**Background**

Robotics laboratories want a right hand that works on an arm, and can also leave the arm to fetch things the arm cannot reach. They need a detachable walking robotic hand: five-fingered, and walking on its fingertips under its own power. The buyer supplies laboratories and builders of mobile manipulators. They bolt the hand to their own arms, write their own control software and repair hands at the bench.

**Goals**

- Five digits with four separately driven joints each, as the customers' software expects.
- The three bending joints of each finger flex 80 degrees or more. Each finger swings 15 degrees or more to both sides.
- Every joint reaches 160 deg/s unloaded.
- Each fingertip presses 15 N toward the palm for a second, at the middle of its pad, with the digit straight.
- It walks untethered on a level floor at 80 mm/s or more, on wireless commands.
- It keeps its pose and grip when the drives lose power.
- A person can cut the drives at the hand while its computer keeps running.
- Worn fingertip surfaces are changed without opening the finger.

**Constraints**

- 100 hands a year.
- At most 950 g, ready to walk.
- At most 230 mm from wrist face to fingertip. On the arm, the palm is at most 100 mm wide and 65 mm thick. Digits at most 27 mm wide and 27 mm deep.
- The arm's flange has four M3 screws on a 20 mm square, a 16 mm register and a 10 mm opening for cables.
- Supply 14.8 V nominal, from the arm or on board.
- Indoor floors with dust and grit, 15 to 25 °C. Joints work at rated load up to a quarter of the time.
- The maker is a precision robotics firm with machining, sheet metal and printing in house, and suppliers for castings, mouldings, gears, grinding, heat treatment, plating, springs, motors and circuit boards.

# The design

**What each joint has to carry**

1. **Pressing sets the torque.** I take links of 41, 31 and 27 mm, with the finger's sideways axis 9 mm ahead of its knuckle. The middle of the pad is 17 mm past the end joint. With the finger straight, 15 N asks:
   - knuckle: 15 N x 98 mm = 1.47 N m
   - middle joint: 15 N x 48 mm = 0.72 N m
   - end joint: 15 N x 17 mm = 0.26 N m

   The drives are therefore sized for peaks of 1.5 N m at the knuckle and 0.75 N m in the digits.

2. **Walking sets the rated torque.** The hand weighs 818 g, plus 11 g of wire. If two tips carry it all, each bears 4.1 N. On a straight, level thumb that is 4.1 N x 116 mm = 0.48 N m at the base, and 4.1 N x 58 mm = 0.24 N m at the middle joint. Ratings of 0.6 and 0.25 N m cover both, the second by just 0.01 N m and only if the tips share evenly. The thumb's largest share in the gait must still be worked out.

**Finding room for twenty drives**

3. **The digits carry most of their motors.** Cords from motors in the palm would make slimmer fingers. Over a pulley of 5 mm radius, though, 0.72 N m is 144 N of cord tension, and that loads every joint the cord passes.

4. **Every joint has a single-start worm.** The alternative is a planetary motor lying across the joint. With two more stages for the same ratio it would be about 21 mm long, which leaves 3 mm a side in a 27 mm finger for bearings, board and skin. It would also need a brake. The worms' lead angles are 4.4 and 4.8 degrees, so the threads hold themselves down to a friction of about 0.08.

5. **The finger drive.** A 12 mm, 64:1 gearmotor lies along the link. It turns a module 0.4 worm on a 17-tooth wheel, 1088:1 in all: 36,500 rpm becomes 34 rpm, or 200 deg/s. At peak the wheel pushes the worm with 0.75 N m / 3.4 mm = 220 N. I estimate that this takes 123 of the gearmotor's 160 N mm. Motor and worm need 20.3 mm behind each joint axis. Two back to back take 40.6 mm, which fixes the 41 mm link.

6. **The knuckle drive sits in the palm.** On the knuckle axis itself, its worm chamber would hang 11 mm below the axis, where the folded finger lies. So the wheel sits 14 mm further back, and two 8 mm cranks and a 14 mm link carry its motion forward one to one. The cranks lean back 22 degrees. Upright, they would line up with the link at 90 degrees of flexion and could no longer turn the finger. With the lean, the link's force peaks at 1.5 N m / (8 mm x cos 68°) = 500 N. The drive is a 13 mm, 42:1 gearmotor with a module 0.5 worm, 714:1 and 190 deg/s.

**Keeping small gears in mesh**

7. **Hardened wheels.** The teeth see about 600 MPa in bending at peak (an estimate), which is too much for bronze. The wheels are case-hardened 16MnCr5, throated so that they touch along lines, and lapped with their 100Cr6 worms.

8. **Rigid thrust bearings.** A ring of 1 mm balls at each end of the worm takes the thrust. A picked shim leaves 0.005 to 0.015 mm of end float.

9. **Bronze bushes on the joint shafts.** Each crank bush bears half of the link's 500 N and the wheel's 353 N, 427 N in all. That is about three times what a ball bearing that fits there takes.

10. **One gear head for worm and wheel.** A single 7075 piece holds the worm chamber and the wheel's bushes, because the mesh allows only 0.06 mm of centre error.

**A frame that sheds heat**

11. **Barrels.** The first two links of each digit are 7075 barrels round their motors, with walls down to 0.6 mm and cooling ribs that show through a window in the silicone sleeve. The thumb's first sleeve is closed.

12. **Palm frame.** A milled 7075 deck carries the four finger drives. A gusseted 6.5 mm shelf below it carries the thumb's drive and the wrist block. I estimate 150 MPa in the shelf when four fingers press at once.

**Leaving the arm**

13. **The pack takes the arm's place.** It bolts to the same wrist face and holds the computer, inertial sensor, receiver and a 14.8 V, 300 mAh battery. The battery lies under the palm, since behind the pack it would draw the weight away from the standing tips.

14. **Wiring.** Each joint has its own board with motor driver and angle chip. A three-wire chain runs along each digit, clamped on both sides of the joints that it crosses. Each digit has its own 2.5 A fuse. The XT60 plug isolates everything; the button on the hood cuts only the drives.

15. **Grit and wear.** A steel shield wraps each finger wheel and a guard covers each knuckle wheel. A coated knit cover, held by an elastic band, slips off each fingertip.

**Making a hundred a year**

- Frames, barrels, heads, carriers and links: milled aluminium, with inside corners rounded for the cutter.
- Palm shells and pack housings: nylon powder printing, which needs no tools.
- Shafts and 9,000 bushes a year: turned, the shafts' hexagons ground. Worms and thrust rings are also hardened and ground; worm wheels are hobbed and case-hardened.
- Cranks and wheel shields: laser-cut sheet; the shields are then curled.
- Board covers, board guards and wire clamps: injection-moulded PA6, 2,500 a year.
- Sleeves and pads: compression-moulded silicone.
- Bought: gearmotors (the 12 mm one made to order), ball cages, shims, magnets, pins, screws, and the pack's electronics.

**Assembly and repair**

1. Slide shim, rear thrust ring, ball cages and worm onto each motor. Bond the bushes, all but the near one of each joint shaft. Bond the pads to the tip frames.
2. Fit motors and gear heads to the barrels. Push the joint shafts through wheels and tongues by hand, then bond in the near bushes.
3. Fit boards, jumpers and clamps, then sleeves and knit covers.
4. Build each knuckle drive into its housing, then pin the finger to housing and link.
5. Screw the digits to the frame, then the wrist block with the main board, the collar and the palm cover.
6. Build up the pack, close the upper shells, and plug in the battery last.

Retaining compound on the shafts only takes up play, and a hand press parts it again. No motor is bonded in.

**Check against the brief**

The model below still lacks the palm button, the battery guard and the stronger knuckle drives called for here, and isn't released until it has all three.

- Twenty driven joints: met.
- Flexion and swing: met, 90 degrees and 20 each way. Some axes reach their ends only after a neighbouring digit has moved aside.
- Joint speed: met so far, 190 deg/s at the slowest. The stronger knuckle drives must still reach 167 deg/s, which walking asks of the ring finger's knuckle.
- 15 N: to be tested on the fingers, and narrowly missed when they press upward. It takes 1.47 of 1.5 N m at the knuckle, and when a finger presses upward its own weight, about 0.8 N at 45 mm, asks 0.04 N m more: 1.51 N m, just too much. Missed by the straight thumb, which gives 1.5 N m / 106 mm = 14.2 N. The knuckle drives must peak at 1.8 N m, a tenth above 15 N x 106 mm + 0.04 N m = 1.63 N m, with larger worm bearings, which may thicken the palm, and with their wheel teeth, links, pins and bushes checked at that load, which raises the link's peak force from 500 to 600 N. At the very end of a finger the middle joint limits it to 12.9 N.
- Walking speed: to be tested. A 70 mm stride in 0.72 s is 97 mm/s. Its fastest joint needs 175 of 200 deg/s, and the ring finger's knuckle 167 of 190. Those are unloaded speeds, so what is left of them under the hand's weight must be worked out first. Wireless commands: met, by the pack's 2.4 GHz receiver.
- Holding without power: to be tested, as vibration may let a worm creep. If one does, its motor needs a brake.
- Drive cut-off with the computer on: met when walking, missed on the arm. Button and computer are both in the pack, so on the arm the customer has to provide them. The button must move from the hood to the back of the palm, wired to the main board; room for it has to be found.
- Fingertip surfaces: met.
- 100 a year: met by the processes above.
- Mass: met so far, 829 g with wire. That leaves 121 g for the guard, the palm button and the stronger knuckle drives, still to be weighed. Above about 880 g, though, a straight, level thumb asks more than the middle joint's rated torque when two tips carry the hand: 2 x 0.25 N m / 58 mm = 8.6 N.
- Size: met so far. Length 205 mm, palm 88 x 59 mm without the pack, whose battery hangs below it, digits 22 mm wide and 24 mm deep at most. The palm may grow 6 mm thicker; whether its button and the larger worm bearings fit in that must be checked.
- Arm flange: met, with four M3 on a 20 mm square, a 16 mm register and a 10 mm opening. The hand cannot leave the arm by itself, though: changing over is a bench job, because the computer covers the wrist screws. Does the buyer accept that? A powered coupling would need the pack moved off the wrist face, and adds weight and length.
- 14.8 V: met, from the battery or, on the arm, through the same XT60 plug.
- Heat: to be tested. I estimate a rise of 32 K at a quarter duty in a proximal link, so 57 °C in a room at 25 °C. The thumb's closed sleeve and the palm's five motors are still to be calculated.
- Grit: to be tested. The knuckles are open and nothing is sealed. If grit wears them, each needs a boot.

Weak spots, all open until release:

- The life of the worm gears in walking is unproven. The buyer has to say how many hours they must last, and they must then be run that long.
- The knuckle worm's balls have no reserve at peak torque.
- The made-to-order motor's rating needs a bench test: 15 N takes 0.72 of the middle joint's 0.75 N m.
- With every joint at rated torque the hand draws 6.25 A, which empties the battery in about 3 minutes. Is that enough for the buyer? A larger battery adds weight.
- The controller must keep the fully curled thumb, and the tips of the middle and ring fingers, off the battery. Customers write their own software, and a crushed lithium cell can catch fire, so a rigid guard that bears any digit's full push must cover the battery, its free end included; it costs weight and some curl.
- The wires across the index knuckle bend to a radius of about 3.5 mm (an estimate) when that finger is fully bent and fully spread; their life is still to be tested.

design.py (build123d, millimetres) builds the pieces and their assembly, and ends with product, the parts list, where each made piece names the folder of its shop programs. Its other words: bodies: what moves as one, the first standing still; joins: how the copies of a body hold; joints: a tree, each at 0 in the pose drawn; loops: pins that close a linkage; couples: gears, screws, belts and cables; order: each copy with the way it comes from, and how far; show: about six seconds of the product at work; slings: cloth or cord fast to two bodies; bends: pressed aside as the other moves; yearly: how many are made in a year; spec: the ratings, loads, sizes and flows of such a product; drives: what moves each axis; tools: tool points with their payload; balances: it walks, flies, swims or balances; harnesses: wires and cables with their ends, holds and runs, cut to length. Part 1 of 3:

FILE: design.py
"""Walking robotic hand: a right hand with twenty worm-driven joints and a wrist pack, standing on its fingertips."""
import functools
import math
from bisect import bisect
from itertools import accumulate
from types import SimpleNamespace

from build123d import *


# ---- Stance. Hand frame: origin on the wrist face, X toward the fingers, Y toward the thumb, Z out of the back.
WRIST_HEIGHT, HEADING, SLOPE, ROLL = 156.4, -53, 44.5, -3.5
HAND = Pos(0, 0, WRIST_HEIGHT) * Rot(0, 0, HEADING) * Rot(0, SLOPE, 0) * Rot(ROLL, 0, 0)
ROOTS = {  # first axis of each digit: place and splay
    "index": ((96, 31.5, -5), 4), "middle": ((93.5, 10, -1), 0), "ring": ((89.5, -12.5, -1), -4),
    "little": ((82, -34, -5), -8), "thumb": ((37, 29, -24), 90)}
POSE = {  # knuckle, spread, middle joint, end joint
    "index": (-8, 18, 17, 34), "middle": (-1, 1, 9, 28), "ring": (9, -15, 14, 13),
    "little": (74, -2, -2, -16), "thumb": (77, -48, 6, 2)}
DIGITS = list(ROOTS)
FINGERS = DIGITS[:4]
# Flexion counts toward the palm and spread toward the link's y, so the thumb swings toward the fingers by a negative angle.
RANGES = {**{d: ((-10, 90), (-20, 20), (-25, 90), (-25, 90)) for d in FINGERS}, "thumb": ((0, 90), (-55, 10), (-25, 90), (-25, 90))}

# ---- Links. Link frame: x along the digit, y across it, z out of its back; the flexion axes lie on z = 0.
PROXIMAL, MIDDLE, TIP = 41, 31, 27
SPREAD_Y, SPREAD_Z = 3, 4.2  # spread axis and spread wheel in the proximal link; the wheel is level with the knuckle axis
SPREAD_AT = {**{d: (9, SPREAD_Y) for d in FINGERS}, "thumb": (17, 0)}  # spread axis in the carrier: 9 from the knuckle clears the gear head

# ---- Worm drives. Drive frame: origin on the wheel's axis y, the worm along x at z = centres, the motor behind it.
# A gearmotor's peak covers the joint's peak up to a friction of 0.15 in the mesh, half as much again as greased flanks have.
SMALL = SimpleNamespace(  # the fifteen drives in the digits, 64 x 17 = 1088:1; at friction 0.1 the peak takes 123 of the gearmotor's 160 N mm
    module=0.4, teeth=17, worm_d=5.2, worm_l=3.8, centres=6, face=3, rim=7.9, hub=3, hex=3.4, corners=3.85, journal=3, bearing=4.5, gap=3.1, shoulder=2.9, ends=(-5.4, 5.4),
    motor_d=12, motor_l=15.8, motor_x=-4.5, chamber=6.3, axle=2.5, flat=1, race=4.1, balls=9, rated=0.25, peak=0.75, speed=200)
LARGE = SimpleNamespace(  # the five drives in the palm, 42 x 17 = 714:1; the peak takes 237 of the gearmotor's 310 N mm
    module=0.5, teeth=17, worm_d=6, worm_l=4.8, centres=7.25, face=3.6, rim=9.9, hub=6.4, hex=4.2, corners=4.75, journal=4, bearing=6, gap=5.2, shoulder=5.15, ends=(-7.5, 8.1),
    motor_d=13, motor_l=28, motor_x=-6, chamber=7.4, axle=3, flat=1.2, race=4.6, balls=10, rated=0.6, peak=1.5, speed=190)
# The finger gearmotor is built to order: 9 of its length are flange and three 4:1 stages, 6.8 a flat motor with an outer rotor round a slotted stator 9.2 x 3.5.
# Its air gap carries 1.7 kPa at rated torque, 5.2 at the joint's peak, and 6.7 (3.1 mN m, 0.85 A, for 2 s) at its own.
MOTOR_FLANGE, MOTOR_ROOM = 0.8, 0.3  # the gear head's two screws pass through its flange, which takes thrust and torque and clocks the pins
PRESSURE_ANGLE, BACKLASH, WHEEL_SHARE = 20, 0.07, 0.02  # mostly off the worm's thread: with the centres 0.06 off either way, a finger joint has 0.4 to 1.9 degrees
BALL, RACE_R, RACE_DEPTH, CONTACT = 1, 0.525, 0.3, 55  # a cup-and-cone ball bearing at each end of the worm takes its thrust
CAGE_T, CAGE_WIDTH, RING_FLOOR, RING_EDGE = 0.25, 1.5, 0.3, 0.3  # the balls stand 0.4 apart, which leaves the cage webs of 0.35
SHIM_D, SHIM_BORE, SHIM_T = 6, 3.2, 0.2  # picked from 0.05 to 0.35 in steps of 0.01, for 0.005 to 0.015 of end float; nothing springs in the thrust path
FACE_SCREWS, FACE_WALL = [(way * 3.7, -3.7) for way in (-1, 1)], 0.9  # two M1.6 in the knuckle motor's face, (y, z) from its axis
PIN, RUNNING, SLIDING, SEAT, CAN_PLAY, LEAD_IN = 2, 0.015, 0.006, 0.022, 0.03, 0.2  # play in reamed holes, of a worm on its shaft, of bonded bushes and of motors
FLAT_PLAY = 0.02  # over the shaft's flat; on the round, a worm is picked for its shaft, for 0.004 to 0.008 of play
BUSH_D, NOSE_WALL, CRANK_BUSH_L, BUSH_FLANGE, END_PLAY, PUNCH_HOLE = 3, 0.9, 2.5, (5.5, 0.35), 0.05, 2.6
PINS = {"Pivot pin": 16, "Crank pin": 10, "Horn pin": 8}
MAGNET_D, MAGNET_L = 2, 1
HEX_PILOT, HEX_LEAD, HEX_CORNER = 0.1, 0.4, 0.2  # hexagon holes: broached with round corners from a drill 0.1 under the flats, and countersunk
HEX_PLAY = 0.01  # a shaft's flats are ground in grades of 0.01, and it is picked to push into its wheel by hand
PITCHES = {1.6: 0.35, 2: 0.4, 2.5: 0.45, 3: 0.5, 4: 0.7}

# ---- Gear head, tongue and motor barrels
HEAD_HALF, HEAD_R, HEAD_TOP, HEAD_NOSE_R = 5, 4, 9.9, 2.2
FLANGE_T, FLANGE_LOW, EARS = 1.5, 4.4, [(7.3, 6, 1.4), (-6.7, 2.4, 1.4)]  # the two screws beside the motor: y, z and the radius round them
TONGUE_HALF, TONGUE_R, TONGUE_SKIRT, WHEEL_SLOT, WHEEL_ROOM = 2.9, 3.3, 1, 3.1, 5.5
NECK_START, NECK_FLOOR, NECK_R = 4.1, 1.2, 1.7  # the hollow in a tongue's back clears the thrust ring, and its floor stops on the gear head's nose
SHIELD_R, SHIELD_T, SHIELD_W, SHIELD_WRAP = 4.2, 0.3, 2.7, 120  # a strip round each finger wheel, inside the tongue's slot
SHIELD_SCREW, SHIELD_FOOT, SHIELD_LIP = -7.5, 4.4, 0.4
BARREL_START, BARREL_HALF, BARREL_LOW, BARREL_R, BARREL_WALL = 8, 8, -5.2, 7, 0.6  # underside and shoulder stand proud of the boards and take the grasp
BARREL_FACE, MOTOR_R = SMALL.motor_x - MOTOR_FLANGE, SMALL.motor_d / 2 + BARREL_WALL
BARREL_TOP, SEAT_L = SMALL.centres + MOTOR_R, SMALL.motor_l - MOTOR_FLANGE + MOTOR_ROOM
ROOT_LOW = -4.6  # the root is relieved for the knuckle housing
RECESS = 5.6  # side face under the joint board
RIB_TOP, RIB_CROWN, RIB_HALF, RIB_PITCH, RIB_GAP, RIB_GAPS, RIB_BLEND = 13.7, 10, 5.9, 1.55, 0.7, 7, 2.5
RIB_START = {PROXIMAL: 9.5, MIDDLE: 14.5}
RIB_SLOTS = [((k - (RIB_GAPS - 1) / 2) * RIB_PITCH, floor) for k, floor in enumerate((11.9, 12.45, 12.65, 12.65, 12.65, 12.45, 11.9))]
STEM = (10, 10, 21, 2)  # tip frame's stem: width, height, end, centre height

# ---- Joint board, in the drive frame (x, z)
BOARD_X, BOARD_Z, BOARD_T, BOARD_GAP = (-19.3, 3.9), (-4.2, 4.2), 0.8, 1.1
BOARD_SCREWS, BOARD_SCREW_Z, BOSS_D = (-17.3, -6.9), -2.2, 3  # the screws centre the angle chip within 0.07
LEDGE_R, LEDGE_START = 2.9, -1.5  # the board's end lies on a ledge of the gear head, round the angle chip
MOTOR_PINS, MOTOR_PIN_Z, MOTOR_PIN_HOLE = (-18.2, -17, -15.8), 2.2, 0.55
SENSOR_PINS, SENSOR_PIN_Z, SENSOR_PIN_HOLE = (-18.2, -17.3, -16.4, -15.5, -14.6), 3.3, 0.4
SENSOR_NETS = ("+3V3", "GND", "HALL_A", "HALL_B", "HEAT")
PIN_SLOT, PIN_SLOT_END = 2.7, 3.8
CHAIN_PADS, CHAIN_Z, CHAIN_PITCH, CHAIN_LAND = (-13.1, -11.1), 0.5, 1.4, (1.7, 0.8)
CLAMP_L, CLAMP_H, CLAMP_FOOT, CLAMP_WALL, CLAMP_GROOVE = 3, 1.85, 0.6, 0.6, (1.8, 1.25)  # the groove is 0.1 lower than a jumper's three wires
COVER_FLOOR, COVER_RAIL, COVER_FLOOR_X = 0.6, 1.3, -3

# ---- Knuckle. Knuckle frame: origin on the flexion axis.
LINK, CRANK, CRANK_LEAN = 14, 8, -22  # parallelogram; the cranks lean back when the finger is straight
CRANK_T, CRANK_HUB, EYE_R, BUSHED_EYE_R = 1.9, 3.5, 1.9, 2.3
CRANK_FLOOR = -0.4  # of the slots that the cranks lean back into
LINK_W, LINK_TOP, LINK_WAIST = 3.8, 3, -0.5
FORK_HALF, LUG_R, HUB_R, HORN_HALF = 8.3, 2.8, 2.2, 4
STOP_R, STOP_ARM, OVERTRAVEL = 1.5, 3.1, 3  # the carrier's lobe meets the barrel's root 3 degrees past the spread's range
ARCH_X, ARCH_TOP, CHEEK_TOP = (-23.6, -22.2), 7.8, 5.4
FOOT_X, FOOT_HALF, FOOT_Z, FOOT_SCREWS, SADDLE_Z = (-35, -18), 3.6, -17.5, (-31.5, -24), 0.4
GUARD_R, GUARD_HALF, GUARD_SEAT, GUARD_T, GUARD_SCREW = (5.1, 5.9), 2.6, 2.4, 1, -6.7
KNUCKLE_CLAMP = 5.7  # the jumper's clamp, ahead of the crank's axis

# ---- Skin of the digits. Rows: x, plain side, board side, underside, back, and the fullness of the lower quarter that holds the board.
SLEEVE_WALL, KNIT, DIP_COAT, BACK_FULLNESS, PALM_FULLNESS = 0.7, 1.1, 0.5, 2.3, 2.8
PROXIMAL_ROWS = [(-8, -10.3, 10.4, -9, 13.2, 2.8), (4, -10.6, 10.7, -9.4, 13.7, 2.8), (20, -10.5, 10.7, -9.2, 13.9, 3.4), (27, -9.9, 10.6, -8.6, 13.7, 4),
                 (34, -9.5, 10.4, -8, 13.4, 4.4), (47, -9.5, 10.4, -7.7, 13.4, 4.4)]
THUMB_ROWS = [*PROXIMAL_ROWS[:2], (12, -10.6, 10.7, -9.3, 14.8, 3), (27, -10.4, 10.6, -8.6, 14.8, 4), (34, -10.2, 10.5, -8, 14.7, 4.4), (47, -10.2, 10.5, -7.7, 14.6, 4.4)]
MIDDLE_ROWS = [(-4, -9.5, 10.4, -7.7, 13.4, 4.4), (6, -9.6, 10.4, -7.8, 13.5, 4.4), (16, -9.5, 10.4, -7.7, 13.4, 4.4), (37, -9.3, 10.3, -7.7, 13.4, 4.4)]
PAD_ROWS = [(BARREL_START, -9.2, 9.2, -7.2, 11.9, 2.8), (13, -8.8, 8.8, -7, 11, 2.8), (19, -8.3, 8.3, -6.5, 10, 2.8)]
COVER_ROWS = [(-30, -9.6, 10.45, -7.8, 13.6, 4.4), (-16, -9.6, 10.45, -7.75, 13.8, 4.4), (-2, -9.5, 10.4, -7.75, 13.75, 4.4), (3, -9.4, 10.3, -7.7, 13, 4.2)]
COVER_START = {"index": -26, "middle": -25, "ring": -6, "little": -8, "thumb": -10}
WINDOW_HALF, LOBE_R, BAND_X = 6.2, 4.5, 10
BEAD_Z, BEAD_W, BEAD_H = 3.1, 0.35, 0.15  # the seam along each side of a sleeve

# ---- Palm, in the hand frame. Rows: X, Y from, Y to, underside, back, and the fullness of the four quarters.
SHELL_WALL, SHELL_MID, SHELL_SPLIT, SEAM_GAP = 1.6, -10, -17, 0.4
SHELL_ROWS = [(9.3, -25, 27, -47.5, 6.5, 3, 3.4, 2.8, 2.2), (22, -34, 34, -48.5, 8, 2.8, 3.2, 2.8, 1.9),
              (36, -38.5, 39, -49, 8.8, 2.5, 3.1, 2.8, 1.8), (51, -42, 42.5, -48, 9, 2.55, 3.3, 2.6, 1.9),
              (67, -43.5, 44.5, -34, 8.8, 3, 3.6, 3.2, 2.9), (84, -43, 44.7, -31, 8.4, 3.1, 3.6, 4.2, 3)]  # full beside the index drive's board
SEAM = [(5, -11.5), (22, -18.5), (37, -22, 1), (42.5, -17.5, 2), (46.5, -19.5, 2), (48, -28, 1), (66, -35)]
BACK_EDGE = [(67, -55), (67, -42.5), (63, -41), (62.5, -26), (68.5, -20), (69, -5.5), (76, -3.5), (76.5, 2), (73.5, 3), (73.5, 16), (80, 18), (80.5, 23), (76, 24.5), (75, 38), (76, 43), (76, 55)]
PALM_EDGE = [(65, -55), (67.5, -22), (69.5, -16), (74, -13), (75, 2), (78, 6), (79, 55)]
THUMB_OPENING = ((24, 66), (10, 70), (-70, -7), 13)
DISH_AT, DISH_AXIS, DISH_R, DISH_DEPTH = (45, 35.5, -20), (-0.2, 1, 0), (13, 31), 7  # the shell is dished in round the thumb
DECK_LOW, DECK_TOP, FRAME_T, SEAT_DEPTH = -25.5, -17.7, 3, 0.8
DECK = [(46, -33.5), (62, -35.7), (65, -22), (71, -19), (72, -2), (75.5, 1), (77.5, 22), (77, 36.5), (60, 35.5), (57, 14.2)]
SHELF_LOW, SHELF_T = ROOTS["thumb"][0][2] + FOOT_Z - FRAME_T, 6.5  # with its ribs and gussets: 150 MPa when four fingers press with 15 N
SHELF_Y, NECK_Y, RISER_X, WRIST_LOW = (-10, 14.2), (-7, 11), (46, 49), SHELF_LOW + SHELF_T
GUSSET_END, GUSSET_LOW, GUSSET_GAP, POCKET_HALF, RELIEF_D = 54, -41.5, 6.6, 6.2, 4.9
WRIST_L, WRIST_HALF, WRIST_TOP, WRIST_BORE, WRIST_BORE_Z, WRIST_SPIGOT = 9, 15, 2, 10, -22, (16, 1.5)
WRIST_FACE = [(y, z) for y in (-10, 10) for z in (-12, -32)]  # four M3 on a 20 mm square
WRIST_FEET, WRIST_DOWELS = [(4.5, -3.3), (4.5, 3.3), (21, -3.3), (21, 7)], [(12, 7.5), (14.5, -3.5)]
WRIST_FOOT_L, WRIST_FOOT_T, DOWEL_D, DOWEL_L, DOWEL_HOLES, BOARD_LUG = 24.5, 6, 2.5, 10, (2.485, 2.52), (5, 4, 7)
COLLAR_SCREWS, COLLAR_WALL = [(4.2, -9.5), (4.2, 9.5)], 3
CLIP, CLIP_BORE, CLIP_WALL, CLIP_L, CLIP_MOUTH = Pos(3.5, -21.4, 0) * Rot(0, 0, 6), 5.9, 1, 4, 4.5  # for the power cable
MAIN_X, MAIN_Y, MAIN_Z, MAIN_T, MAIN_SCREWS = (10, 40), (-22, 21, 25, -26), -3, 1.6, [(13.5, -7), (13.5, 11)]
LAMP_AT, INLET, INLET_DRILL, PACK_SOCKET, SERIAL_SOCKET = (13, 2.5), [(13, -19), (13, -15.2)], 1.9, (22, 12), (21, -4.5)
DIGIT_SOCKET_X, DIGIT_SOCKETS = 34.3, {"index": 19.5, "middle": 8.5, "ring": -2.5, "little": -20.7, "thumb": -11.6}
BACK_POSTS, SIDE_POSTS, POST_D, POST_END = [(19, 24), (22, -11)], [(24.5, -25.5), (31, -29.5)], 5, -20
COVER_SCREWS, DECK_POST, SHELL_LIP = [(56, -17.5), (66, -0.8)], (52, 0), (49.5, 55, -33.5, -26)

# ---- Pack, in the hand frame
BASE_T, PACK_HALF, PACK_TOP, PACK_END = 3, 17, 6.5, -62
PI_SIZE, PI_HOLES, PI_Z, PI_X, PCB_T = (30, 65), (23, 58), -27.5, -8, 1.4  # Raspberry Pi Zero outline and hole pattern
STANDOFF, STUD, STANDOFF_THREAD, USB_MOUTH, TENTH = 18, 6, 8, 0.5, 2.54
HUB_X = PI_X - PCB_T - STANDOFF
PI_POSTS = [(y * PI_HOLES[0] / 2, PI_Z + z * PI_HOLES[1] / 2) for z in (1, -1) for y in (-1, 1)]
HOOD = [(-BASE_T, -36), (-19, -33), (-27, -24), (-32, -24), (-35.5, -33), (-35.5, -54), (-29, -62.5), (-11, -64), (-BASE_T, PACK_END)]
HOOD_WALL = 1.3
BUTTON_AT, BUTTON_FLATS, BUTTON_HEAD, BEZEL_FLATS, BEZEL_H = (-24.5, -35.5), 9, (12, 15.2), 12, 1  # the head's two faces, from the switch's base
SWITCH_W, SWITCH_H, SWITCH_OUT, SWITCH_STEM, SWITCH_TRAVEL, SWITCH_PIN, SWITCH_ROW, SWITCH_Y = 5.8, 7, 10, 2.8, 2, 2, 4.5, -5.3
BATTERY, BATTERY_R, BATTERY_Z, CRADLE_L, CRADLE_PLAY = (37, 26, 18), 2.5, -59.5, 8, (0.5, 1)  # play at each side, and room to swell on top
STUD_AT, STUD_FLATS, RIDGE_FLATS, RIDGE_Y = (2, -53), 5.5, 9, -16.5
TRAY_HALF, TRAY_T, TRAY_BARB, STRAP_X, STRAP_T = 10.5, 2, 0.8, (9.5, 29.5), 1
PLUG_AT, PLUG_LEAN, PLUG_SIZE = (-28, PACK_HALF + 4.1, -30.5), -32, (15.5, 8.2, 16)  # XT60
JAW_Z, JAW_T, JAW_PLAY, JAW_BARB, GRIP_Z, GRIP_DEPTH = (-16, -10), 1.5, 0.15, 0.5, (-14.2, -11.8), 0.7  # two snap jaws, ribbed into the socket's grips

CUT, KEEP = Mode.SUBTRACT, Mode.INTERSECT
ON_FLOOR = (Align.CENTER, Align.CENTER, Align.MIN)


# ================================================================ sketch and feature helpers
def front(x):
    """Sketch plane (y, z) at x; it extrudes toward +x."""
    return Plane.YZ.offset(x)


def side(y):
    """Sketch plane (x, z) at y; it extrudes toward -y."""
    return Plane.XZ.offset(-y)


def plan(z):
    """Sketch plane (x, y) at z; it extrudes toward +z."""
    return Plane.XY.offset(z)


def closed(corners):
    """A face from corners that are a point, the three points of an arc, or more on a spline, joined by lines."""
    edges = []
    for this, following in zip(corners, corners[1:] + corners[:1]):
        if len(this) > 2:
            edges.append(Edge.make_three_point_arc(*this) if len(this) == 3 else Edge.make_spline(this))
        if (following[0] - this[-1]).length > 1e-6:
            edges.append(Edge.make_line(this[-1], following[0]))
    face = Face(Wire(edges))
    return face if face.normal_at().Z > 0 else -face


def outline(points, radius=0):
    """A polygon; a third number rounds that corner."""
    corners = []
    for before, this, after in zip(points[-1:] + points[:-1], points, points[1:] + points[:1]):
        p, r = Vector(this[:2]), this[2] if len(this) > 2 else radius
        u, v = (Vector(before[:2]) - p).normalized(), (Vector(after[:2]) - p).normalized()
        half = math.radians(u.get_angle(v)) / 2
        corners.append([p + u * (r / math.tan(half)), p + (u + v).normalized() * (r / math.sin(half) - r), p + v * (r / math.tan(half))] if r else [p])
    return closed(corners)


def polar(r, angle):
    return Vector(r * math.cos(angle), r * math.sin(angle))


def belt(circles):
    """The outline that runs anticlockwise round circles (x, y, r); a negative radius is a hollow, 0 a corner."""
    normals = [math.atan2(b[1] - a[1], b[0] - a[0]) - math.acos((a[2] - b[2]) / math.dist(a[:2], b[:2])) for a, b in zip(circles, circles[1:] + circles[:1])]
    corners = []
    for (x, y, r), enter, leave in zip(circles, normals[-1:] + normals[:-1], normals):
        turn = (leave - enter) % math.tau - (math.tau if r < 0 else 0)
        corners.append([Vector(x, y) + polar(r, enter + turn * k / 2) for k in range(3 if r else 1)])
    return closed(corners)


def rectangle(u0, u1, v0, v1, radius=0):
    return outline([(u0, v0), (u1, v0), (u1, v1), (u0, v1)], radius)


def disc(u, v, d):
    return Face(Wire.make_circle(d / 2, Plane((u, v, 0))))


def hexagon(flats, u=0, v=0, radius=0):
    return outline([tuple(Vector(u, v) + polar(flats / math.sqrt(3), k * math.pi / 3))[:2] for k in range(6)], radius)


def turned(profile, at=(0, 0, 0), axis=(0, 0, 1), mode=Mode.ADD):
    """Revolves a profile of (radius, length) about an axis."""
    revolve(Plane(at, z_dir=axis).location * (Plane.XZ * outline(profile)), Axis(at, axis), mode=mode)


def ring_profile(bore_d, d, z0, z1, edge=0.1):
    return [(bore_d / 2, z0), (d / 2 - edge, z0), (d / 2, z0 + edge), (d / 2, z1 - edge), (d / 2 - edge, z1), (bore_d / 2, z1)]


def bore(at, into, d, depth, lead=0):
    """A flat-bottomed hole, with a lead-in chamfer if asked."""
    mouth = [(d / 2 + lead, 0), (d / 2, lead)] if lead else [(d / 2, 0)]
    turned([(0, 0), *mouth, (d / 2, depth), (0, depth)], at, into, CUT)


def tap(holes):
    """Tapped holes (at, into, size, depth), each with its tap drill's run-out."""
    for at, into, d, depth in holes:
        core, deep = (d - PITCHES[d]) / 2, depth + 2 * PITCHES[d]
        turned([(0, 0), (d / 2, 0), (d / 2, depth), (core, depth), (core, deep), (0, deep + core * math.tan(math.radians(20)))], at, into, CUT)


def section(x, y0, y1, z0, z1, fullness, mid=None):
    """A superellipse across x. The fullness of each quarter (back +y, back -y, underside +y, underside -y) is 2 for an ellipse and more for a squarer shape."""
    y, half, mid, edges = (y0 + y1) / 2, (y1 - y0) / 2, (z0 + z1) / 2 if mid is None else mid, []
    for high, powers in ((z1 - mid, fullness[:2]), (z0 - mid, fullness[2:])):
        turns = [(k * math.pi / 400, 2 / powers[k > 200]) for k in range(401)]
        fine = [(x, y + half * math.copysign(abs(math.cos(t)) ** e, math.cos(t)), mid + high * round(math.sin(t), 12) ** e) for t, e in turns]
        run = [0, *accumulate(map(math.dist, fine, fine[1:]))]
        spots = [(bisect(run, s := run[-1] * k / 12) - 1, s) for k in range(1, 12)]
        between = [Vector(fine[i]) + (Vector(fine[i + 1]) - fine[i]) * ((s - run[i]) / (run[i + 1] - run[i])) for i, s in spots]
        ways = [Vector(0, 0, math.copysign(run[-1] / 12, way * high)) for way in (1, -1)]
        edges.append(Edge.make_spline([Vector(fine[0]), *between, Vector(fine[-1])], ways, parameters=list(range(13)), scale=False))
    return Wire(edges)


def even(rows, count):
    """Rows at even steps, on curves that pass through the given ones and never overshoot them."""
    steps = [math.hypot(b[0] - a[0], max(abs(v - u) for u, v in zip(a[1:], b[1:]))) for a, b in zip(rows, rows[1:])]
    rates = [[(v - u) / h for u, v in zip(a, b)] for a, b, h in zip(rows, rows[1:], steps)]
    slopes = [rates[0], *([2 * p * q / (p + q) if p * q > 0 else 0 for p, q in zip(a, b)] for a, b in zip(rates, rates[1:])), rates[-1]]
    for i in range(count):
        s, k = i * sum(steps) / (count - 1), 0
        while k < len(steps) - 1 and s > steps[k]:
            s, k = s - steps[k], k + 1
        t, h = s / steps[k], steps[k]
        yield [(1 + 2 * t) * (1 - t) ** 2 * a + t * (1 - t) ** 2 * h * p + t * t * (3 - 2 * t) * b + t * t * (t - 1) * h * q
               for a, b, p, q in zip(rows[k], rows[k + 1], slopes[k], slopes[k + 1])]


def digit_body(rows, grow=0, dome=None, bend=0, count=12):
    """A smooth length of finger, grown all round; dome closes it at that x, and bend curls it about the axis at x = 0."""
    rows = [(x, y0 - grow, y1 + grow, z0 - grow, z1 + grow, n) for x, y0, y1, z0, z1, n in rows]
    if dome:
        x, y0, y1, z0, z1, n = rows[-1]
        for angle in map(math.radians, (15, 30, 45, 60, 72, 83)):
            high = (z1 - z0) / 2 * math.cos(angle)
            rows.append((x + (dome + grow - x) * math.sin(angle), y0 * math.cos(angle), y1 * math.cos(angle), (z0 + z1) / 2 - high, (z0 + z1) / 2 + high, n))
    wires = []
    for x, y0, y1, z0, z1, n in even(rows, count):
        t = min(max((x + BARREL_START) / (2 * BARREL_START), 0), 1)
        wires.append(section(x, y0, y1, z0, z1, (BACK_FULLNESS, BACK_FULLNESS, n, PALM_FULLNESS)).rotate(Axis.Y, bend * t * t * (3 - 2 * t)))
    return Solid.make_loft(wires)


# ================================================================ worm drives
def ring_back(size):
    """From the worm's middle to the back of either thrust ring."""
    return size.worm_l / 2 + BALL + RING_FLOOR


def nose_end(size):
    return ring_back(size) + NOSE_WALL


def worm_groove(size):
    """Width of the thread's groove at its root."""
    return size.module * (math.pi / 2 - 2.5 * math.tan(math.radians(PRESSURE_ANGLE))) + BACKLASH - WHEEL_SHARE


def raceway(size, way, count=3):
    """Points (radius, rise) on a ground ball track, from its floor outward in a cup (way 1) or inward on a cone (way -1)."""
    centre, sweep = size.race / 2 - way * (RACE_R - BALL / 2) * math.cos(math.radians(CONTACT)), math.acos(1 - RACE_DEPTH / RACE_R)
    return [(centre + way * RACE_R * math.sin(sweep * k / (count - 1)), RACE_R * (1 - math.cos(sweep * k / (count - 1)))) for k in range(count)]


def worm_bore(size):
    """A round bore with one flat. The worm slides to its place between the balls, but fits so closely that the shaft keeps it from tilting."""
    r, flat = (size.axle + SLIDING) / 2, size.flat + FLAT_PLAY
    half = math.sqrt(r ** 2 - flat ** 2)
    return closed([[Vector(flat, half), Vector(-r, 0), Vector(flat, -half)]])


def worm(size):
    """Single-start, right-hand worm; its lead angle is under 5 degrees, so it holds the joint without power."""
    lead, root, crest = math.pi * size.module, size.worm_d / 2 - 1.25 * size.module, size.worm_d / 2 + size.module
    low, end, land = worm_groove(size) / 2, size.worm_l / 2, size.worm_d / 2 - size.module  # chamfers take the thread's feather edges off
    high = low + (crest + 0.1 - root) * math.tan(math.radians(PRESSURE_ANGLE))
    groove = Plane.XZ * outline([(root, -low), (crest + 0.1, -high), (crest + 0.1, high), (root, low)])
    one_turn = Solid.sweep(groove, Wire([Edge.make_helix(lead, lead, root)]), is_frenet=True)
    with BuildPart() as part:
        revolve(Rot(0, 0, 40) * (Plane.XZ * outline([(0, -end), (land, -end), (crest, crest - land - end), (crest, end - crest + land), (land, end), (0, end)])))
        for k in range(-2, 3):
            add(Pos(0, 0, (k - 0.5) * lead) * one_turn, mode=CUT)
        for way in (1, -1):  # the cones of its two bearings
            track = [Vector(r, way * (end + rise)) for r, rise in raceway(size, -1)]
            revolve(Plane.XZ * closed([[Vector(0, way * end)], track, [Vector(0, way * (end + RACE_DEPTH))]]))
        extrude(worm_bore(size), size.worm_l, both=True, mode=CUT)
    return part.part


def lead_angle(size):
    return math.degrees(math.atan(size.module / size.worm_d))


def hexagon_hole(size, at, into, depth):
    """A broached hole for a joint's shaft; its countersunk mouth turns the shaft's corners into line."""
    bore(at, into, size.hex - HEX_PILOT, depth, HEX_LEAD)
    extrude(Plane(at, (1, 0, 0), into) * hexagon(size.hex, radius=HEX_CORNER), depth, mode=CUT)


def throat(size, z):
    """Radius of the wheel's tooth spaces at their floor, z off its middle plane."""
    return size.centres - math.sqrt((size.worm_d / 2 + 1.25 * size.module) ** 2 - z ** 2)


def flank(size, z, r, way):
    """Angle from the middle of a tooth space to one flank at radius r: all that a hob of the worm's form sweeps as it rolls through."""
    m, swept = size.module, []
    reach = math.acos(min(throat(size, z) / r, 1))
    for turn in (reach * k / 40 for k in range(-40, 41)):
        below = size.centres - r * math.cos(turn)
        thread = math.pi * m / 4 + WHEEL_SHARE / 2 - (math.hypot(z, below) - size.worm_d / 2) * math.tan(math.radians(PRESSURE_ANGLE))
        swept.append(turn + (thread + way * m / 2 * math.atan2(z, below) - r * math.sin(turn)) / (m * size.teeth / 2))
    return way * max(swept)


def wheel(size):
    """Throated worm wheel: its tooth spaces wrap about 70 degrees of the worm, so that the flanks touch along lines across the face."""
    crest, sections = size.rim / 2, []
    for z in (size.face * k / 4 for k in range(-2, 3)):
        radii = [throat(size, z) + (crest - throat(size, z)) * (k / 7) ** 2 for k in range(8)]
        flanks, corners = [[(r, flank(size, z, r, way)) for r in radii] for way in (-1, 1)], []
        for k in range(size.teeth):
            falling, rising = ([polar(r, (k + 0.5) * math.tau / size.teeth + angle) for r, angle in points] for points in flanks)
            corners += [falling[::-1], rising]
        sections.append(Pos(0, 0, z) * closed(corners))
    with BuildPart() as part:
        loft(sections)
        Torus(size.centres, size.worm_d / 2 - size.module, rotation=(0, 0, 180), mode=CUT)
        if size.hub > size.face:
            Cylinder(size.hub / 2, size.hub)
        hexagon_hole(size, (0, 0, size.hub / 2), (0, 0, -1), size.hub)
    return part.part


def shaft_profile(size):
    (far, near), r, shoulder, corner = size.ends, (size.journal - RUNNING) / 2, size.shoulder, size.corners / 2
    cone = [(corner - LEAD_IN, -shoulder), (corner, LEAD_IN - shoulder)]
    return [(r - LEAD_IN, far), (r, far + LEAD_IN), (r, -shoulder), *cone, (corner, shoulder), (r, shoulder), (r, near - LEAD_IN), (r - LEAD_IN, near)]


def shaft(size):
    """A ground hexagon with a journal at each end, a cone on its leading corners, and a pocket for the encoder's magnet."""
    with BuildPart() as part:
        turned([(0, size.ends[0]), *shaft_profile(size), (0, size.ends[1])])
        extrude(hexagon(size.hex - HEX_PLAY), size.ends[1] + 1, both=True, mode=KEEP)
        bore((0, 0, size.ends[1]), (0, 0, -1), MAGNET_D + 0.05, MAGNET_L)
    return part.part


def bush(bore_d, seat_d, length, flange_d=0, flange=0):
    """Bronze, bonded in its seat: a press fit would close so thin a wall on the pin."""
    inner, outer = bore_d / 2, (seat_d - SEAT) / 2
    collar = [(flange_d / 2, length), (flange_d / 2, length + flange)] if flange else []
    with BuildPart() as part:
        turned([(inner, 0), (outer - LEAD_IN, 0), (outer, LEAD_IN), (outer, length), *collar, (inner, length + flange)])
    return part.part


def thrust_ring(size):
    """The cup of a worm's bearing, centred by the worm chamber."""
    inner, outer, top = (size.race - BALL) / 2, (size.chamber - RUNNING) / 2, RING_FLOOR + RACE_DEPTH
    corners = [(outer - RING_EDGE, top), (outer, top - RING_EDGE), (outer, 0), (inner, 0), (inner, RING_FLOOR)]
    with BuildPart() as part:
        revolve(Plane.XZ * closed([[Vector(r, RING_FLOOR + rise) for r, rise in raceway(size, 1)], *([Vector(corner)] for corner in corners)]))
    return part.part


def ball_cage(size):
    """Balls staked in the pockets of a flat brass ring."""
    with BuildPart() as part:
        extrude(disc(0, 0, size.race + CAGE_WIDTH) - disc(0, 0, size.race - CAGE_WIDTH), CAGE_T / 2, both=True)
        with PolarLocations(size.race / 2, size.balls):
            Sphere(BALL / 2)
    return part.part


def make_worm_shim():
    with BuildPart() as part:
        extrude(disc(0, 0, SHIM_D) - disc(0, 0, SHIM_BORE), SHIM_T)
    return part.part


def shoulder():
    """Corners and circles (y, z, r) of the step over a joint board, and of the ear above it."""
    y, _, r = EARS[0]
    return [(y + r, FLANGE_LOW, 0), EARS[0], (0, SMALL.centres, MOTOR_R)]


def eared_flange(half, low):
    return belt([(half, low, 0), (half, FLANGE_LOW, 0), *shoulder(), EARS[1], (-HEAD_HALF, low, 0)])


MOTOR_TAPS = [((0, y, z), (-1, 0, 0), 1.6, 3.7) for y, z in FACE_SCREWS]


def motor_case(size):
    """Brushless motor, Hall sensors and planetary head in one can, along x with its face on x = 0."""
    r, nose, nose_l = size.motor_d / 2, (size.chamber - RUNNING) / 2, -size.motor_x - ring_back(size) - SHIM_T
    with BuildPart() as part:
        turned([(0, -size.motor_l), (r - 0.3, -size.motor_l), (r, 0.3 - size.motor_l), (r, 0), (nose, 0), (nose, nose_l - 0.1), (nose - 0.1, nose_l), (0, nose_l)], axis=(1, 0, 0))
        if size is SMALL:  # its flange, and three phase pins and five sensor pins that are soldered into the joint board
            flange = eared_flange(RECESS, -BARREL_WALL) - [disc(y, z, 1.7) for y, z, _ in EARS]
            extrude(front(-MOTOR_FLANGE) * Pos(0, -size.centres) * flange, MOTOR_FLANGE)
            for row, z, hole in ((MOTOR_PINS, MOTOR_PIN_Z, MOTOR_PIN_HOLE), (SENSOR_PINS, SENSOR_PIN_Z, SENSOR_PIN_HOLE)):
                extrude([side(RECESS + BOARD_GAP + BOARD_T) * disc(x - size.motor_x, z - size.centres, hole - 0.1) for x in row], 4.8)
        else:
            for hole in MOTOR_TAPS:
                bore(*hole)
        bore((nose_l, 0, 0), (-1, 0, 0), size.axle + 0.03, nose_l + 1.1)
    return part.part


def motor_shaft(size):
    """The gearmotor's shaft, along z from the worm's middle: a flat for the worm, and a journal for the worm bush."""
    start, step, end, r, tip = size.motor_x - 1, size.worm_l / 2 + BALL, nose_end(size), size.axle / 2, PIN / 2
    with BuildPart() as part:
        turned([(0, start), (r, start), (r, step + tip - r), (tip, step), (tip, end - 0.1), (tip - 0.1, end), (0, end)])
        extrude(plan(-step) * rectangle(size.flat, size.axle, -r, r), 2 * step, mode=CUT)
    return part.part


def make_finger_worm():
    return worm(SMALL)


def make_knuckle_worm():
    return worm(LARGE)


def make_finger_worm_wheel():
    return wheel(SMALL)


def make_knuckle_worm_wheel():
    return wheel(LARGE)


def make_finger_shaft():
    return shaft(SMALL)


def make_knuckle_shaft():
    return shaft(LARGE)


def make_finger_thrust_ring():
    return thrust_ring(SMALL)


def make_knuckle_thrust_ring():
    return thrust_ring(LARGE)


WORM_BUSH = (PIN + RUNNING, BUSH_D, NOSE_WALL)
PIVOT_BUSH = (PIN + RUNNING, BUSH_D, FORK_HALF - LARGE.gap)
LINK_BUSH = (PIN + RUNNING, BUSH_D, CRANK_T)  # in each crank's eye and each ear of the horn: 26 MPa at rated torque, 66 at peak
CRANK_BUSH = (LARGE.journal, LARGE.bearing, CRANK_BUSH_L)
FINGER_BUSH = (SMALL.journal, SMALL.bearing, HEAD_HALF - SMALL.shoulder - END_PLAY, *BUSH_FLANGE)  # 210 N and 32 MPa in the spread joint at the knuckle's peak


def make_finger_bush():
    return bush(*FINGER_BUSH)


def make_worm_bush():
    return bush(*WORM_BUSH)


def make_pivot_bush():
    return bush(*PIVOT_BUSH)


def make_link_bush():
    return bush(*LINK_BUSH)


def make_crank_bush():
    return bush(*CRANK_BUSH)


JOINT_BOARD = [(BOARD_X[0], BOARD_Z[0], 0.6), (BOARD_X[1], BOARD_Z[0], 3.9), (BOARD_X[1], BOARD_Z[1], 2), (BOARD_X[0], BOARD_Z[1], 0.6)]


def make_joint_board():
    with BuildPart() as part:
        extrude(outline(JOINT_BOARD), BOARD_T)
        extrude([disc(x, BOARD_SCREW_Z, 1.7) for x in BOARD_SCREWS], BOARD_T, mode=CUT)
        extrude([*(disc(x, MOTOR_PIN_Z, MOTOR_PIN_HOLE) for x in MOTOR_PINS), *(disc(x, SENSOR_PIN_Z, SENSOR_PIN_HOLE) for x in SENSOR_PINS)], BOARD_T, mode=CUT)
    return part.part


def saddle(x):
    """A foot under the screw at x, and a bridge that presses the jumper down. The board's outer face is y = 0."""
    (wide, deep), start = CLAMP_GROOVE, front(x - CLAMP_L / 2)
    z0, z1 = CHAIN_Z - wide / 2, CHAIN_Z + wide / 2
    extrude(start * outline([(0, BOARD_SCREW_Z - BOSS_D / 2), (CLAMP_FOOT, BOARD_SCREW_Z - BOSS_D / 2), (CLAMP_FOOT, z0 - CLAMP_WALL), (CLAMP_H, z0 - CLAMP_WALL, 0.5),
                             (CLAMP_H, z1 + CLAMP_WALL, 0.5), (0, z1 + CLAMP_WALL), (0, z1), (deep, z1, 0.6), (deep, z0, 0.6), (0, z0)]), CLAMP_L)
    bore((x, 0, BOARD_SCREW_Z), (0, 1, 0), 1.7, CLAMP_FOOT)


def make_wire_clamp():
    with BuildPart() as part:
        saddle(0)
        extrude(side(0.3) * rectangle(-CLAMP_L, CLAMP_L, CHAIN_Z, BOARD_Z[1]), 1, mode=CUT)  # its free leg clears the solder on the motor's pins
    return part.part


def board_cover(floor):
    """Two rails take a knock through the joint board into the gear head's ledge; the jumper is clamped, and swings between them. Its upper edge lies against the barrel's shoulder."""
    (low, high), x, end = BOARD_Z, BOARD_SCREWS[1], BOARD_X[1]
    back, top, wall = x - CLAMP_L / 2, FLANGE_LOW - 0.1, CHAIN_Z + CLAMP_GROOVE[0] / 2 + CLAMP_WALL
    with BuildPart() as part:
        extrude(side(COVER_RAIL) * outline([(x + CLAMP_L / 2, low), JOINT_BOARD[1], (end, top, 2), (back, top), (back, wall), (x + CLAMP_L / 2, wall)]), COVER_RAIL)
        fan = [(back, 2 * CHAIN_Z - wall), (-2.6, 2 * CHAIN_Z - wall, 2.5), (-2.6, low - 1), (end + 1, low - 1), (end + 1, high), (-2, wall, 6), (back, wall)]
        extrude(side(COVER_RAIL) * outline(fan), COVER_RAIL - floor, mode=CUT)
        extrude(side(COVER_RAIL) * rectangle(back, COVER_FLOOR_X, 2 * CHAIN_Z - wall, wall), COVER_RAIL, mode=CUT)
        saddle(x)
    return part.part


def make_board_cover():
    return board_cover(COVER_FLOOR)


def make_board_guard():
    """For the spread board: without a floor, which leaves the jumper 1.9 of room at the knuckle housing's nose in a closed fist."""
    return board_cover(0)


# ================================================================ links of a digit
def make_gear_head():
    """Fork for the wheel's bushes, chamber for the worm, a ledge for the board's end, and a flange that clamps the motor's to the barrel."""
    back, nose, r = SMALL.motor_x, nose_end(SMALL), HEAD_NOSE_R
    with BuildPart() as part:
        extrude(side(HEAD_HALF) * outline([(back, -HEAD_R, HEAD_R), (nose, -HEAD_R, HEAD_R), (nose, HEAD_TOP, r), (back, HEAD_TOP)]), 2 * HEAD_HALF)
        crown = outline([(-HEAD_HALF, -HEAD_R - 1), (HEAD_HALF, -HEAD_R - 1), (HEAD_HALF, HEAD_TOP, 3.5), (-HEAD_HALF, HEAD_TOP, 3.5)])
        extrude(front(back) * crown, nose - back, mode=KEEP)
        extrude(front(back) * eared_flange(HEAD_HALF, 0), FLANGE_T)
        with BuildSketch(side(RECESS + BOARD_GAP)):
            add(outline([(back, -HEAD_R, HEAD_R), (nose, -HEAD_R, HEAD_R), (nose, FLANGE_LOW), (back, FLANGE_LOW)]))
            add(belt([(0, 0, LEDGE_R), (back, 0, LEDGE_R)]), mode=CUT)
            add(rectangle(back, LEDGE_START, -HEAD_R, 0), mode=CUT)
        extrude(amount=RECESS + BOARD_GAP - HEAD_HALF)
        extrude(front(back) * rectangle(-SMALL.gap, SMALL.gap, -HEAD_R - 1, TONGUE_R + 0.3), nose - back, mode=CUT)
        bore((back, 0, SMALL.centres), (1, 0, 0), SMALL.chamber, nose - NOSE_WALL - back)
        bore((back, 0, SMALL.centres), (1, 0, 0), BUSH_D, nose - back)
        bore((0, HEAD_HALF, 0), (0, -1, 0), SMALL.bearing, 2 * HEAD_HALF)  # the lead-in is on the bushes, as a chamfer mill would cut the ledge
        for y, z, _ in EARS:
            bore((back, y, z), (1, 0, 0), 1.7, FLANGE_T)
    return part.part


def shield_foot():
    """Corners of the wheel shield's flat part, clockwise from the start of its curve. It widens behind the barrel's face, where no tongue reaches."""
    neck, half, tail = SHIELD_W / 2, SHIELD_FOOT / 2, SHIELD_SCREW - SHIELD_FOOT / 2
    edge = [(0, neck), (BARREL_FACE, neck), (BARREL_FACE + neck - half, half), (tail + 1.3, half), (tail, half - 1.3)]
    return [*((x, -y) for x, y in edge), *edge[::-1]]


def make_wheel_shield():
    """Screwed under the barrel, it wraps the wheel up to the worm chamber."""
    inner, outer = ([polar(r, math.radians(SHIELD_WRAP * k / 2 - 90)) for k in range(3)] for r in (SHIELD_R, SHIELD_R + SHIELD_T))
    lip = polar(SHIELD_LIP, math.radians(SHIELD_WRAP))
    with BuildPart() as part:
        extrude(side(SHIELD_W / 2) * closed([outer, [outer[-1] + lip], [inner[-1] + lip], inner[::-1]]), SHIELD_W)
        extrude(plan(-SHIELD_R - SHIELD_T) * (outline(shield_foot()) - disc(SHIELD_SCREW, 0, 1.7)), SHIELD_T)
    return part.part


def tongue():
    """Two cheeks that straddle the wheel and its shield; the neck is hollowed for 25 degrees of overstretch."""
    end = BARREL_START + 1
    hollow = [(x, NECK_FLOOR + NECK_R, -NECK_R) for x in (BARREL_START - NECK_R, NECK_START)]
    neck = belt([(0, 0, TONGUE_R), (0, -TONGUE_SKIRT, TONGUE_R), (WHEEL_ROOM, -TONGUE_R, 0), (end, -TONGUE_R, 0), (end, 4, 0), (BARREL_START, 4, 0), *hollow])
    extrude(side(TONGUE_HALF) * neck, 2 * TONGUE_HALF)
    extrude(plan(-5) * rectangle(-6, WHEEL_ROOM, -WHEEL_SLOT / 2, WHEEL_SLOT / 2, 1.3), 10, mode=CUT)
    hexagon_hole(SMALL, (0, TONGUE_HALF, 0), (0, -1, 0), 2 * TONGUE_HALF)


BARREL_BACK = (BARREL_R - BARREL_HALF, BARREL_TOP - BARREL_R, BARREL_R)


def barrel_section():
    return belt([(RECESS, BARREL_LOW, 0), (RECESS, FLANGE_LOW, 0), *shoulder(), BARREL_BACK, (5 - BARREL_HALF, BARREL_LOW + 5, 5)])


def root_section():
    """Round the spread motor; its board lies in the step underneath, and its wheel's shield on the flat side."""
    step, floor, flat = SPREAD_Y - FLANGE_LOW, SPREAD_Z - RECESS, SPREAD_Y + SHIELD_R
    return belt([(step, BARREL_LOW, 0), (step, floor, 0), (flat, floor, 0), (flat - BARREL_R, *BARREL_BACK[1:]), BARREL_BACK,
                 (SPREAD_Y - SMALL.centres, SPREAD_Z, MOTOR_R), (5 - BARREL_HALF, BARREL_LOW + 5, 5)])


SPREAD_DRIVE = Plane((0, SPREAD_Y, SPREAD_Z), x_dir=(-1, 0, 0), z_dir=(0, -1, 0)).location


def point(frame, *p):
    return [round(v, 4) for v in (frame * Pos(*p)).position]


def toward(frame, *v):
    return [round(c, 6) for c in ((frame * Pos(*v)).position - frame.position).normalized()]


def board_taps(drive, face):
    return [(point(drive, x, face + BOARD_GAP, BOARD_SCREW_Z), toward(drive, 0, -1, 0), 1.6, 3.2) for x in BOARD_SCREWS]


def barrel_taps(drive):
    ears = [(point(drive, BARREL_FACE, y, z), toward(drive, -1, 0, 0), 1.6, 3.3) for y, z, _ in EARS]
    return [*ears, *board_taps(drive, RECESS), (point(drive, SHIELD_SCREW, 0, -SHIELD_R), toward(drive, 0, 0, 1), 1.6, 3.6)]


def board_bosses(drive, face):
    extrude([drive * (side(face + BOARD_GAP) * disc(x, BOARD_SCREW_Z, BOSS_D)) for x in BOARD_SCREWS], BOARD_GAP + 0.2)


def motor_seat(drive):
    """Bore for a gearmotor, slot for its pins, and the seats of its board and of its wheel's shield."""
    r, seat = PIN_SLOT / 2, SHIELD_FOOT / 2 + 0.3
    board_bosses(drive, RECESS)
    bore(point(drive, BARREL_FACE, 0, SMALL.centres), toward(drive, -1, 0, 0), SMALL.motor_d + CAN_PLAY, SEAT_L, LEAD_IN)
    slot = belt([(x, FLANGE_LOW - r, r) for x in (SMALL.motor_x - SMALL.motor_l + r, SMALL.motor_x)])
    extrude(drive * (side(RECESS) * slot), RECESS - PIN_SLOT_END, mode=CUT)
    extrude(drive * (plan(BARREL_LOW) * belt([(SHIELD_SCREW, 0, seat), (SMALL.motor_x, 0, seat)])), -SHIELD_R - BARREL_LOW, mode=CUT)
    tap(barrel_taps(drive))


def ribs(length, *stretches):
    """Cooling ribs on the back, bare in the sleeve's window, and blended into each stretch (section, from, to) of the barrel."""
    start, run = front(RIB_START[length]), length + BARREL_FACE - RIB_START[length]
    edge = RIB_TOP - RIB_CROWN + math.sqrt(RIB_CROWN ** 2 - RIB_HALF ** 2)
    crown = closed([[Vector(-RIB_HALF, 9)], [Vector(RIB_HALF, 9)], [Vector(RIB_HALF, edge), Vector(0, RIB_TOP), Vector(-RIB_HALF, edge)]])
    for body, x0, x1 in stretches:
        joined = (body + crown).face()
        feet = [v for v in joined.vertices() if math.isclose(abs(v.X), RIB_HALF, abs_tol=1e-4) and SMALL.centres < v.Y < edge - 0.1]
        extrude(front(x0) * joined.fillet_2d(RIB_BLEND, feet), x1 - x0, dir=(1, 0, 0))
    extrude([start * rectangle(y - RIB_GAP / 2, y + RIB_GAP / 2, floor, RIB_TOP + 1) for y, floor in RIB_SLOTS], run, mode=CUT)


def make_proximal_barrel():
    """Holds two motors back to back: the spread's and the middle joint's. Their seats run into each other, so either motor can be pushed out from behind."""
    run = PROXIMAL / 2 + BARREL_FACE
    with BuildPart() as part:
        extrude(front(-BARREL_FACE) * root_section(), run)
        extrude(front(PROXIMAL / 2) * barrel_section(), run)
        extrude(plan(BARREL_LOW) * rectangle(0, BARREL_START, -10, 10), ROOT_LOW - BARREL_LOW, mode=CUT)
        ribs(PROXIMAL, (root_section(), RIB_START[PROXIMAL], PROXIMAL / 2), (barrel_section(), PROXIMAL / 2, PROXIMAL + BARREL_FACE))
        motor_seat(SPREAD_DRIVE)
        motor_seat(Pos(PROXIMAL, 0, 0))
    return part.part


def make_middle_barrel():
    with BuildPart() as part:
        tongue()
        extrude(front(BARREL_START) * barrel_section(), MIDDLE + BARREL_FACE - BARREL_START)
        ribs(MIDDLE, (barrel_section(), RIB_START[MIDDLE], MIDDLE + BARREL_FACE))
        motor_seat(Pos(MIDDLE, 0, 0))
    return part.part

def stem(start):
    width, height, end, z = STEM
    return side(width / 2) * outline([(start, z - height / 2 - 0.3), (end, z - height / 2 - 0.3, 4), (end, z + height / 2, 4), (start, z + height / 2)])


def make_tip_frame():
    with BuildPart() as part:
        tongue()
        extrude(stem(BARREL_START), STEM[0])
    return part.part


# ================================================================ knuckle
HOUSING_TAPS = [*(((x, 0, FOOT_Z), (0, 0, 1), 2.5, 4.8) for x in FOOT_SCREWS),
                *board_taps(Pos(-LINK, 0, 0), FORK_HALF), ((KNUCKLE_CLAMP - LINK, FORK_HALF + BOARD_GAP + BOARD_T, BOARD_SCREW_Z), (0, -1, 0), 1.6, 3.2),
                ((GUARD_SCREW - LINK, 0, GUARD_SEAT), (0, 0, -1), 1.6, 4)]
HORN = (CRANK * math.sin(math.radians(CRANK_LEAN)), CRANK * math.cos(math.radians(CRANK_LEAN)))
LINK_TAPS = [((x, 0, LINK_TOP), (0, 0, -1), 2, 3.3) for x in (0, LINK)]
CARRIER_TAPS = LINK_TAPS[:1]


def make_knuckle_housing():
    """Motor seat, worm chamber, seats of the crank bushes and the fork of the knuckle in one piece."""
    nose, face, floor, gap = nose_end(LARGE) - LINK, LARGE.motor_x - LINK, -4.9, LARGE.gap
    cheek = [(FOOT_X[0], FOOT_Z), (FOOT_X[1], FOOT_Z), (FOOT_X[1], -10.5, 2.5), (nose, -7.5, 1), (nose, floor, 1.7), (-5, -LUG_R, 4), (0, -LUG_R), (0, 2.1),
             (-LINK, 4.8, 20), (ARCH_X[1], CHEEK_TOP), (ARCH_X[0], CHEEK_TOP), (ARCH_X[0], SADDLE_Z), (FOOT_X[0], SADDLE_Z)]
    with BuildPart() as part:
        extrude(side(FORK_HALF) * outline(cheek), 2 * FORK_HALF)
        extrude(side(FORK_HALF) * belt([(0, 0, LUG_R), (-2.1, 6.8, -4.2), (-6, 3.2, 0), (-6, -2, 0)]), 2 * FORK_HALF)
        extrude(side(4.7) * outline([(face, -11.9), (nose, -11.9, 2), (nose, -6), (face, -6)]), 2 * 4.7)
        extrude(front(ARCH_X[0]) * outline([(-5.8, CHEEK_TOP - 0.5), (5.8, CHEEK_TOP - 0.5), (8, CHEEK_TOP), (5.2, CHEEK_TOP, 2.5), (3.2, ARCH_TOP, 1.5),
                                            (-3.2, ARCH_TOP, 1.5), (-5.2, CHEEK_TOP, 2.5), (-8, CHEEK_TOP)]), ARCH_X[1] - ARCH_X[0])
        board_bosses(Pos(-LINK, 0, 0), FORK_HALF)
        for start, high in ((LARGE.bearing / 2 + 0.3, BOARD_GAP), (KNUCKLE_CLAMP - CLAMP_L / 2, BOARD_GAP + BOARD_T)):  # a step under the board's end, and the clamp's seat
            extrude(side(FORK_HALF + high) * rectangle(start - LINK, KNUCKLE_CLAMP + CLAMP_L / 2 - LINK, BOARD_SCREW_Z - 1.4, 2), high)
        for way in (1, -1):  # the foot is a key that sits in the frame's channel
            flank = [(FOOT_HALF, FOOT_Z), (FOOT_HALF, -14.4, 2.5), (FORK_HALF, -11, 2), (FORK_HALF, -9), (10, -9), (10, FOOT_Z)]
            extrude(front(FOOT_X[0]) * outline([(way * y, *rest) for y, *rest in flank]), FOOT_X[1] - FOOT_X[0], mode=CUT)
        # between the cheeks: room for the carrier, the wheel, the guard's foot and the two cranks; round corners
        extrude(plan(FOOT_Z) * rectangle(nose, 10, -gap, gap, 1.7), 30, mode=CUT)
        extrude(plan(floor) * rectangle(face + FACE_WALL, 10, -gap, gap, 1.7), 20, mode=CUT)
        extrude(plan(GUARD_SEAT) * rectangle(ARCH_X[1], 10, -gap, gap, 1.25), 10, mode=CUT)
        extrude([plan(CRANK_FLOOR) * rectangle(ARCH_X[1], -LINK, y, y + gap - GUARD_HALF, 1.25) for y in (-gap, GUARD_HALF)], 10, mode=CUT)
        rear = (FOOT_X[0], 0, -LARGE.centres)
        bore(rear, (1, 0, 0), LARGE.motor_d + CAN_PLAY, face - FOOT_X[0], 0.3)
        bore(rear, (1, 0, 0), LARGE.chamber, nose - NOSE_WALL - FOOT_X[0])
        bore(rear, (1, 0, 0), BUSH_D, nose - FOOT_X[0])
        for y, z in FACE_SCREWS:  # reached through the fork before the wheel goes in
            bore((face, y, -LARGE.centres - z), (1, 0, 0), 1.7, FACE_WALL)
            bore((face + FACE_WALL, y, -LARGE.centres - z), (1, 0, 0), 2.6, 2)
        bore((-LINK, FORK_HALF, 0), (0, -1, 0), LARGE.bearing, FORK_HALF + gap + CRANK_BUSH_L)
        bore((-LINK, -FORK_HALF, 0), (0, 1, 0), PUNCH_HOLE, FORK_HALF)  # a punch pushes the shaft out, and the near bush with it
        for way in (1, -1):
            bore((0, way * FORK_HALF, 0), (0, -way, 0), BUSH_D, FORK_HALF, LEAD_IN)
        tap(HOUSING_TAPS)
    return part.part


def make_wheel_guard():
    """A curved tongue over the knuckle's wheel, about the crank's axis."""
    inner, outer = GUARD_R
    tail, top = ARCH_X[1] + LINK + 0.1, GUARD_SEAT + GUARD_T
    with BuildPart() as part:
        with BuildSketch(side(GUARD_HALF)) as profile:
            Circle(outer)
            add(outline([(-9, GUARD_SEAT), (0, GUARD_SEAT), (0, 0), (9, -7), (9, 9), (-9, 9)]), mode=KEEP)
            add(rectangle(tail, -3, GUARD_SEAT, top))
            Circle(inner, mode=CUT)
            fillet(profile.vertices().sort_by_distance((-math.sqrt(outer ** 2 - top ** 2), top, 0))[0], 1.25)
        extrude(amount=2 * GUARD_HALF)
        bore((GUARD_SCREW, 0, top), (0, 0, -1), 1.7, GUARD_T)
    return part.part


CRANK_OUTLINE = [(0, 0, CRANK_HUB), (CRANK, 0, BUSHED_EYE_R)]


def make_crank():
    with BuildPart() as part:
        extrude(belt(CRANK_OUTLINE), CRANK_T)
        extrude(disc(CRANK, 0, BUSH_D), CRANK_T, mode=CUT)
        hexagon_hole(LARGE, (0, 0, 0), (0, 0, 1), CRANK_T)
    return part.part


def make_link():
    """Coupler of the four-bar linkage, arched to pass over the guard; a set screw locks each pin."""
    hollow, reach = 1.7, 3.4
    profile = [(0, 0, EYE_R), (reach, LINK_WAIST - hollow, -hollow), (LINK - reach, LINK_WAIST - hollow, -hollow), (LINK, 0, EYE_R),
               (LINK + EYE_R - 0.4, LINK_TOP - 0.4, 0.4), (0.4 - EYE_R, LINK_TOP - 0.4, 0.4)]
    with BuildPart() as part:
        extrude(side(LINK_W / 2) * belt(profile), LINK_W)
        for x in (0, LINK):
            bore((x, LINK_W / 2, 0), (0, -1, 0), PIN + 0.01, LINK_W, LEAD_IN)
        tap(LINK_TAPS)
    return part.part


def carrier(digit, neck):
    """Hub that a set screw locks on the knuckle pin, a horn for the link, and a tongue that holds the spread wheel still and stops the spread."""
    half, top, (x, y) = LARGE.gap - 0.1, TONGUE_HALF, SPREAD_AT[digit]
    stop = Vector(x, y) + Vector(-BARREL_FACE - STOP_R, STOP_ARM).rotate(Axis.Z, RANGES[digit][1][1] + OVERTRAVEL)
    with BuildPart() as part:
        extrude(side(HORN_HALF) * belt([(*HORN, BUSHED_EYE_R), (-HUB_R - 3, 2.3, -3), (-HUB_R, 0, 0), (HUB_R, 0, 0), (HUB_R, top, 0)]), 2 * HORN_HALF)
        extrude(plan(LINK_TOP) * rectangle(-10, 10, -LINK_W / 2 - 0.1, LINK_W / 2 + 0.1), 10, mode=CUT)
        extrude(side(half) * outline([(-HUB_R, -top, 2.5), (HUB_R, -top), (HUB_R, top), (-HUB_R, top, 2)]), 2 * half)
        extrude(plan(-top) * belt([(x, y, TONGUE_R), (stop.X, stop.Y, STOP_R), *neck]), 2 * top)
        extrude(side(10) * rectangle(x - WHEEL_ROOM, x + 10, -WHEEL_SLOT / 2, WHEEL_SLOT / 2, 1.3), 20, mode=CUT)
        hexagon_hole(SMALL, (x, y, -top), (0, 0, 1), 2 * top)
        bore((0, half, 0), (0, -1, 0), PIN + RUNNING, 2 * half, LEAD_IN)
        bore((HORN[0], HORN_HALF, HORN[1]), (0, -1, 0), BUSH_D, 2 * HORN_HALF, LEAD_IN)
        tap(CARRIER_TAPS)
    return part.part


def make_finger_carrier():
    return carrier("index", [(3.2, 5.1, 0), (1, 5.1, 0), (1, -1, 0), (HUB_R, -1, 0), (HUB_R + 1.25, 0.6, -1.25)])


def make_thumb_carrier():
    return carrier("thumb", [(12.5, 2.8, 3.3), (3.2, 5.1, 0), (1, 5.1, 0), (1, -3, 0), (5.5, -3, 0), (10.2, -0.5, -2.6), (12, -0.5, -NECK_R)])
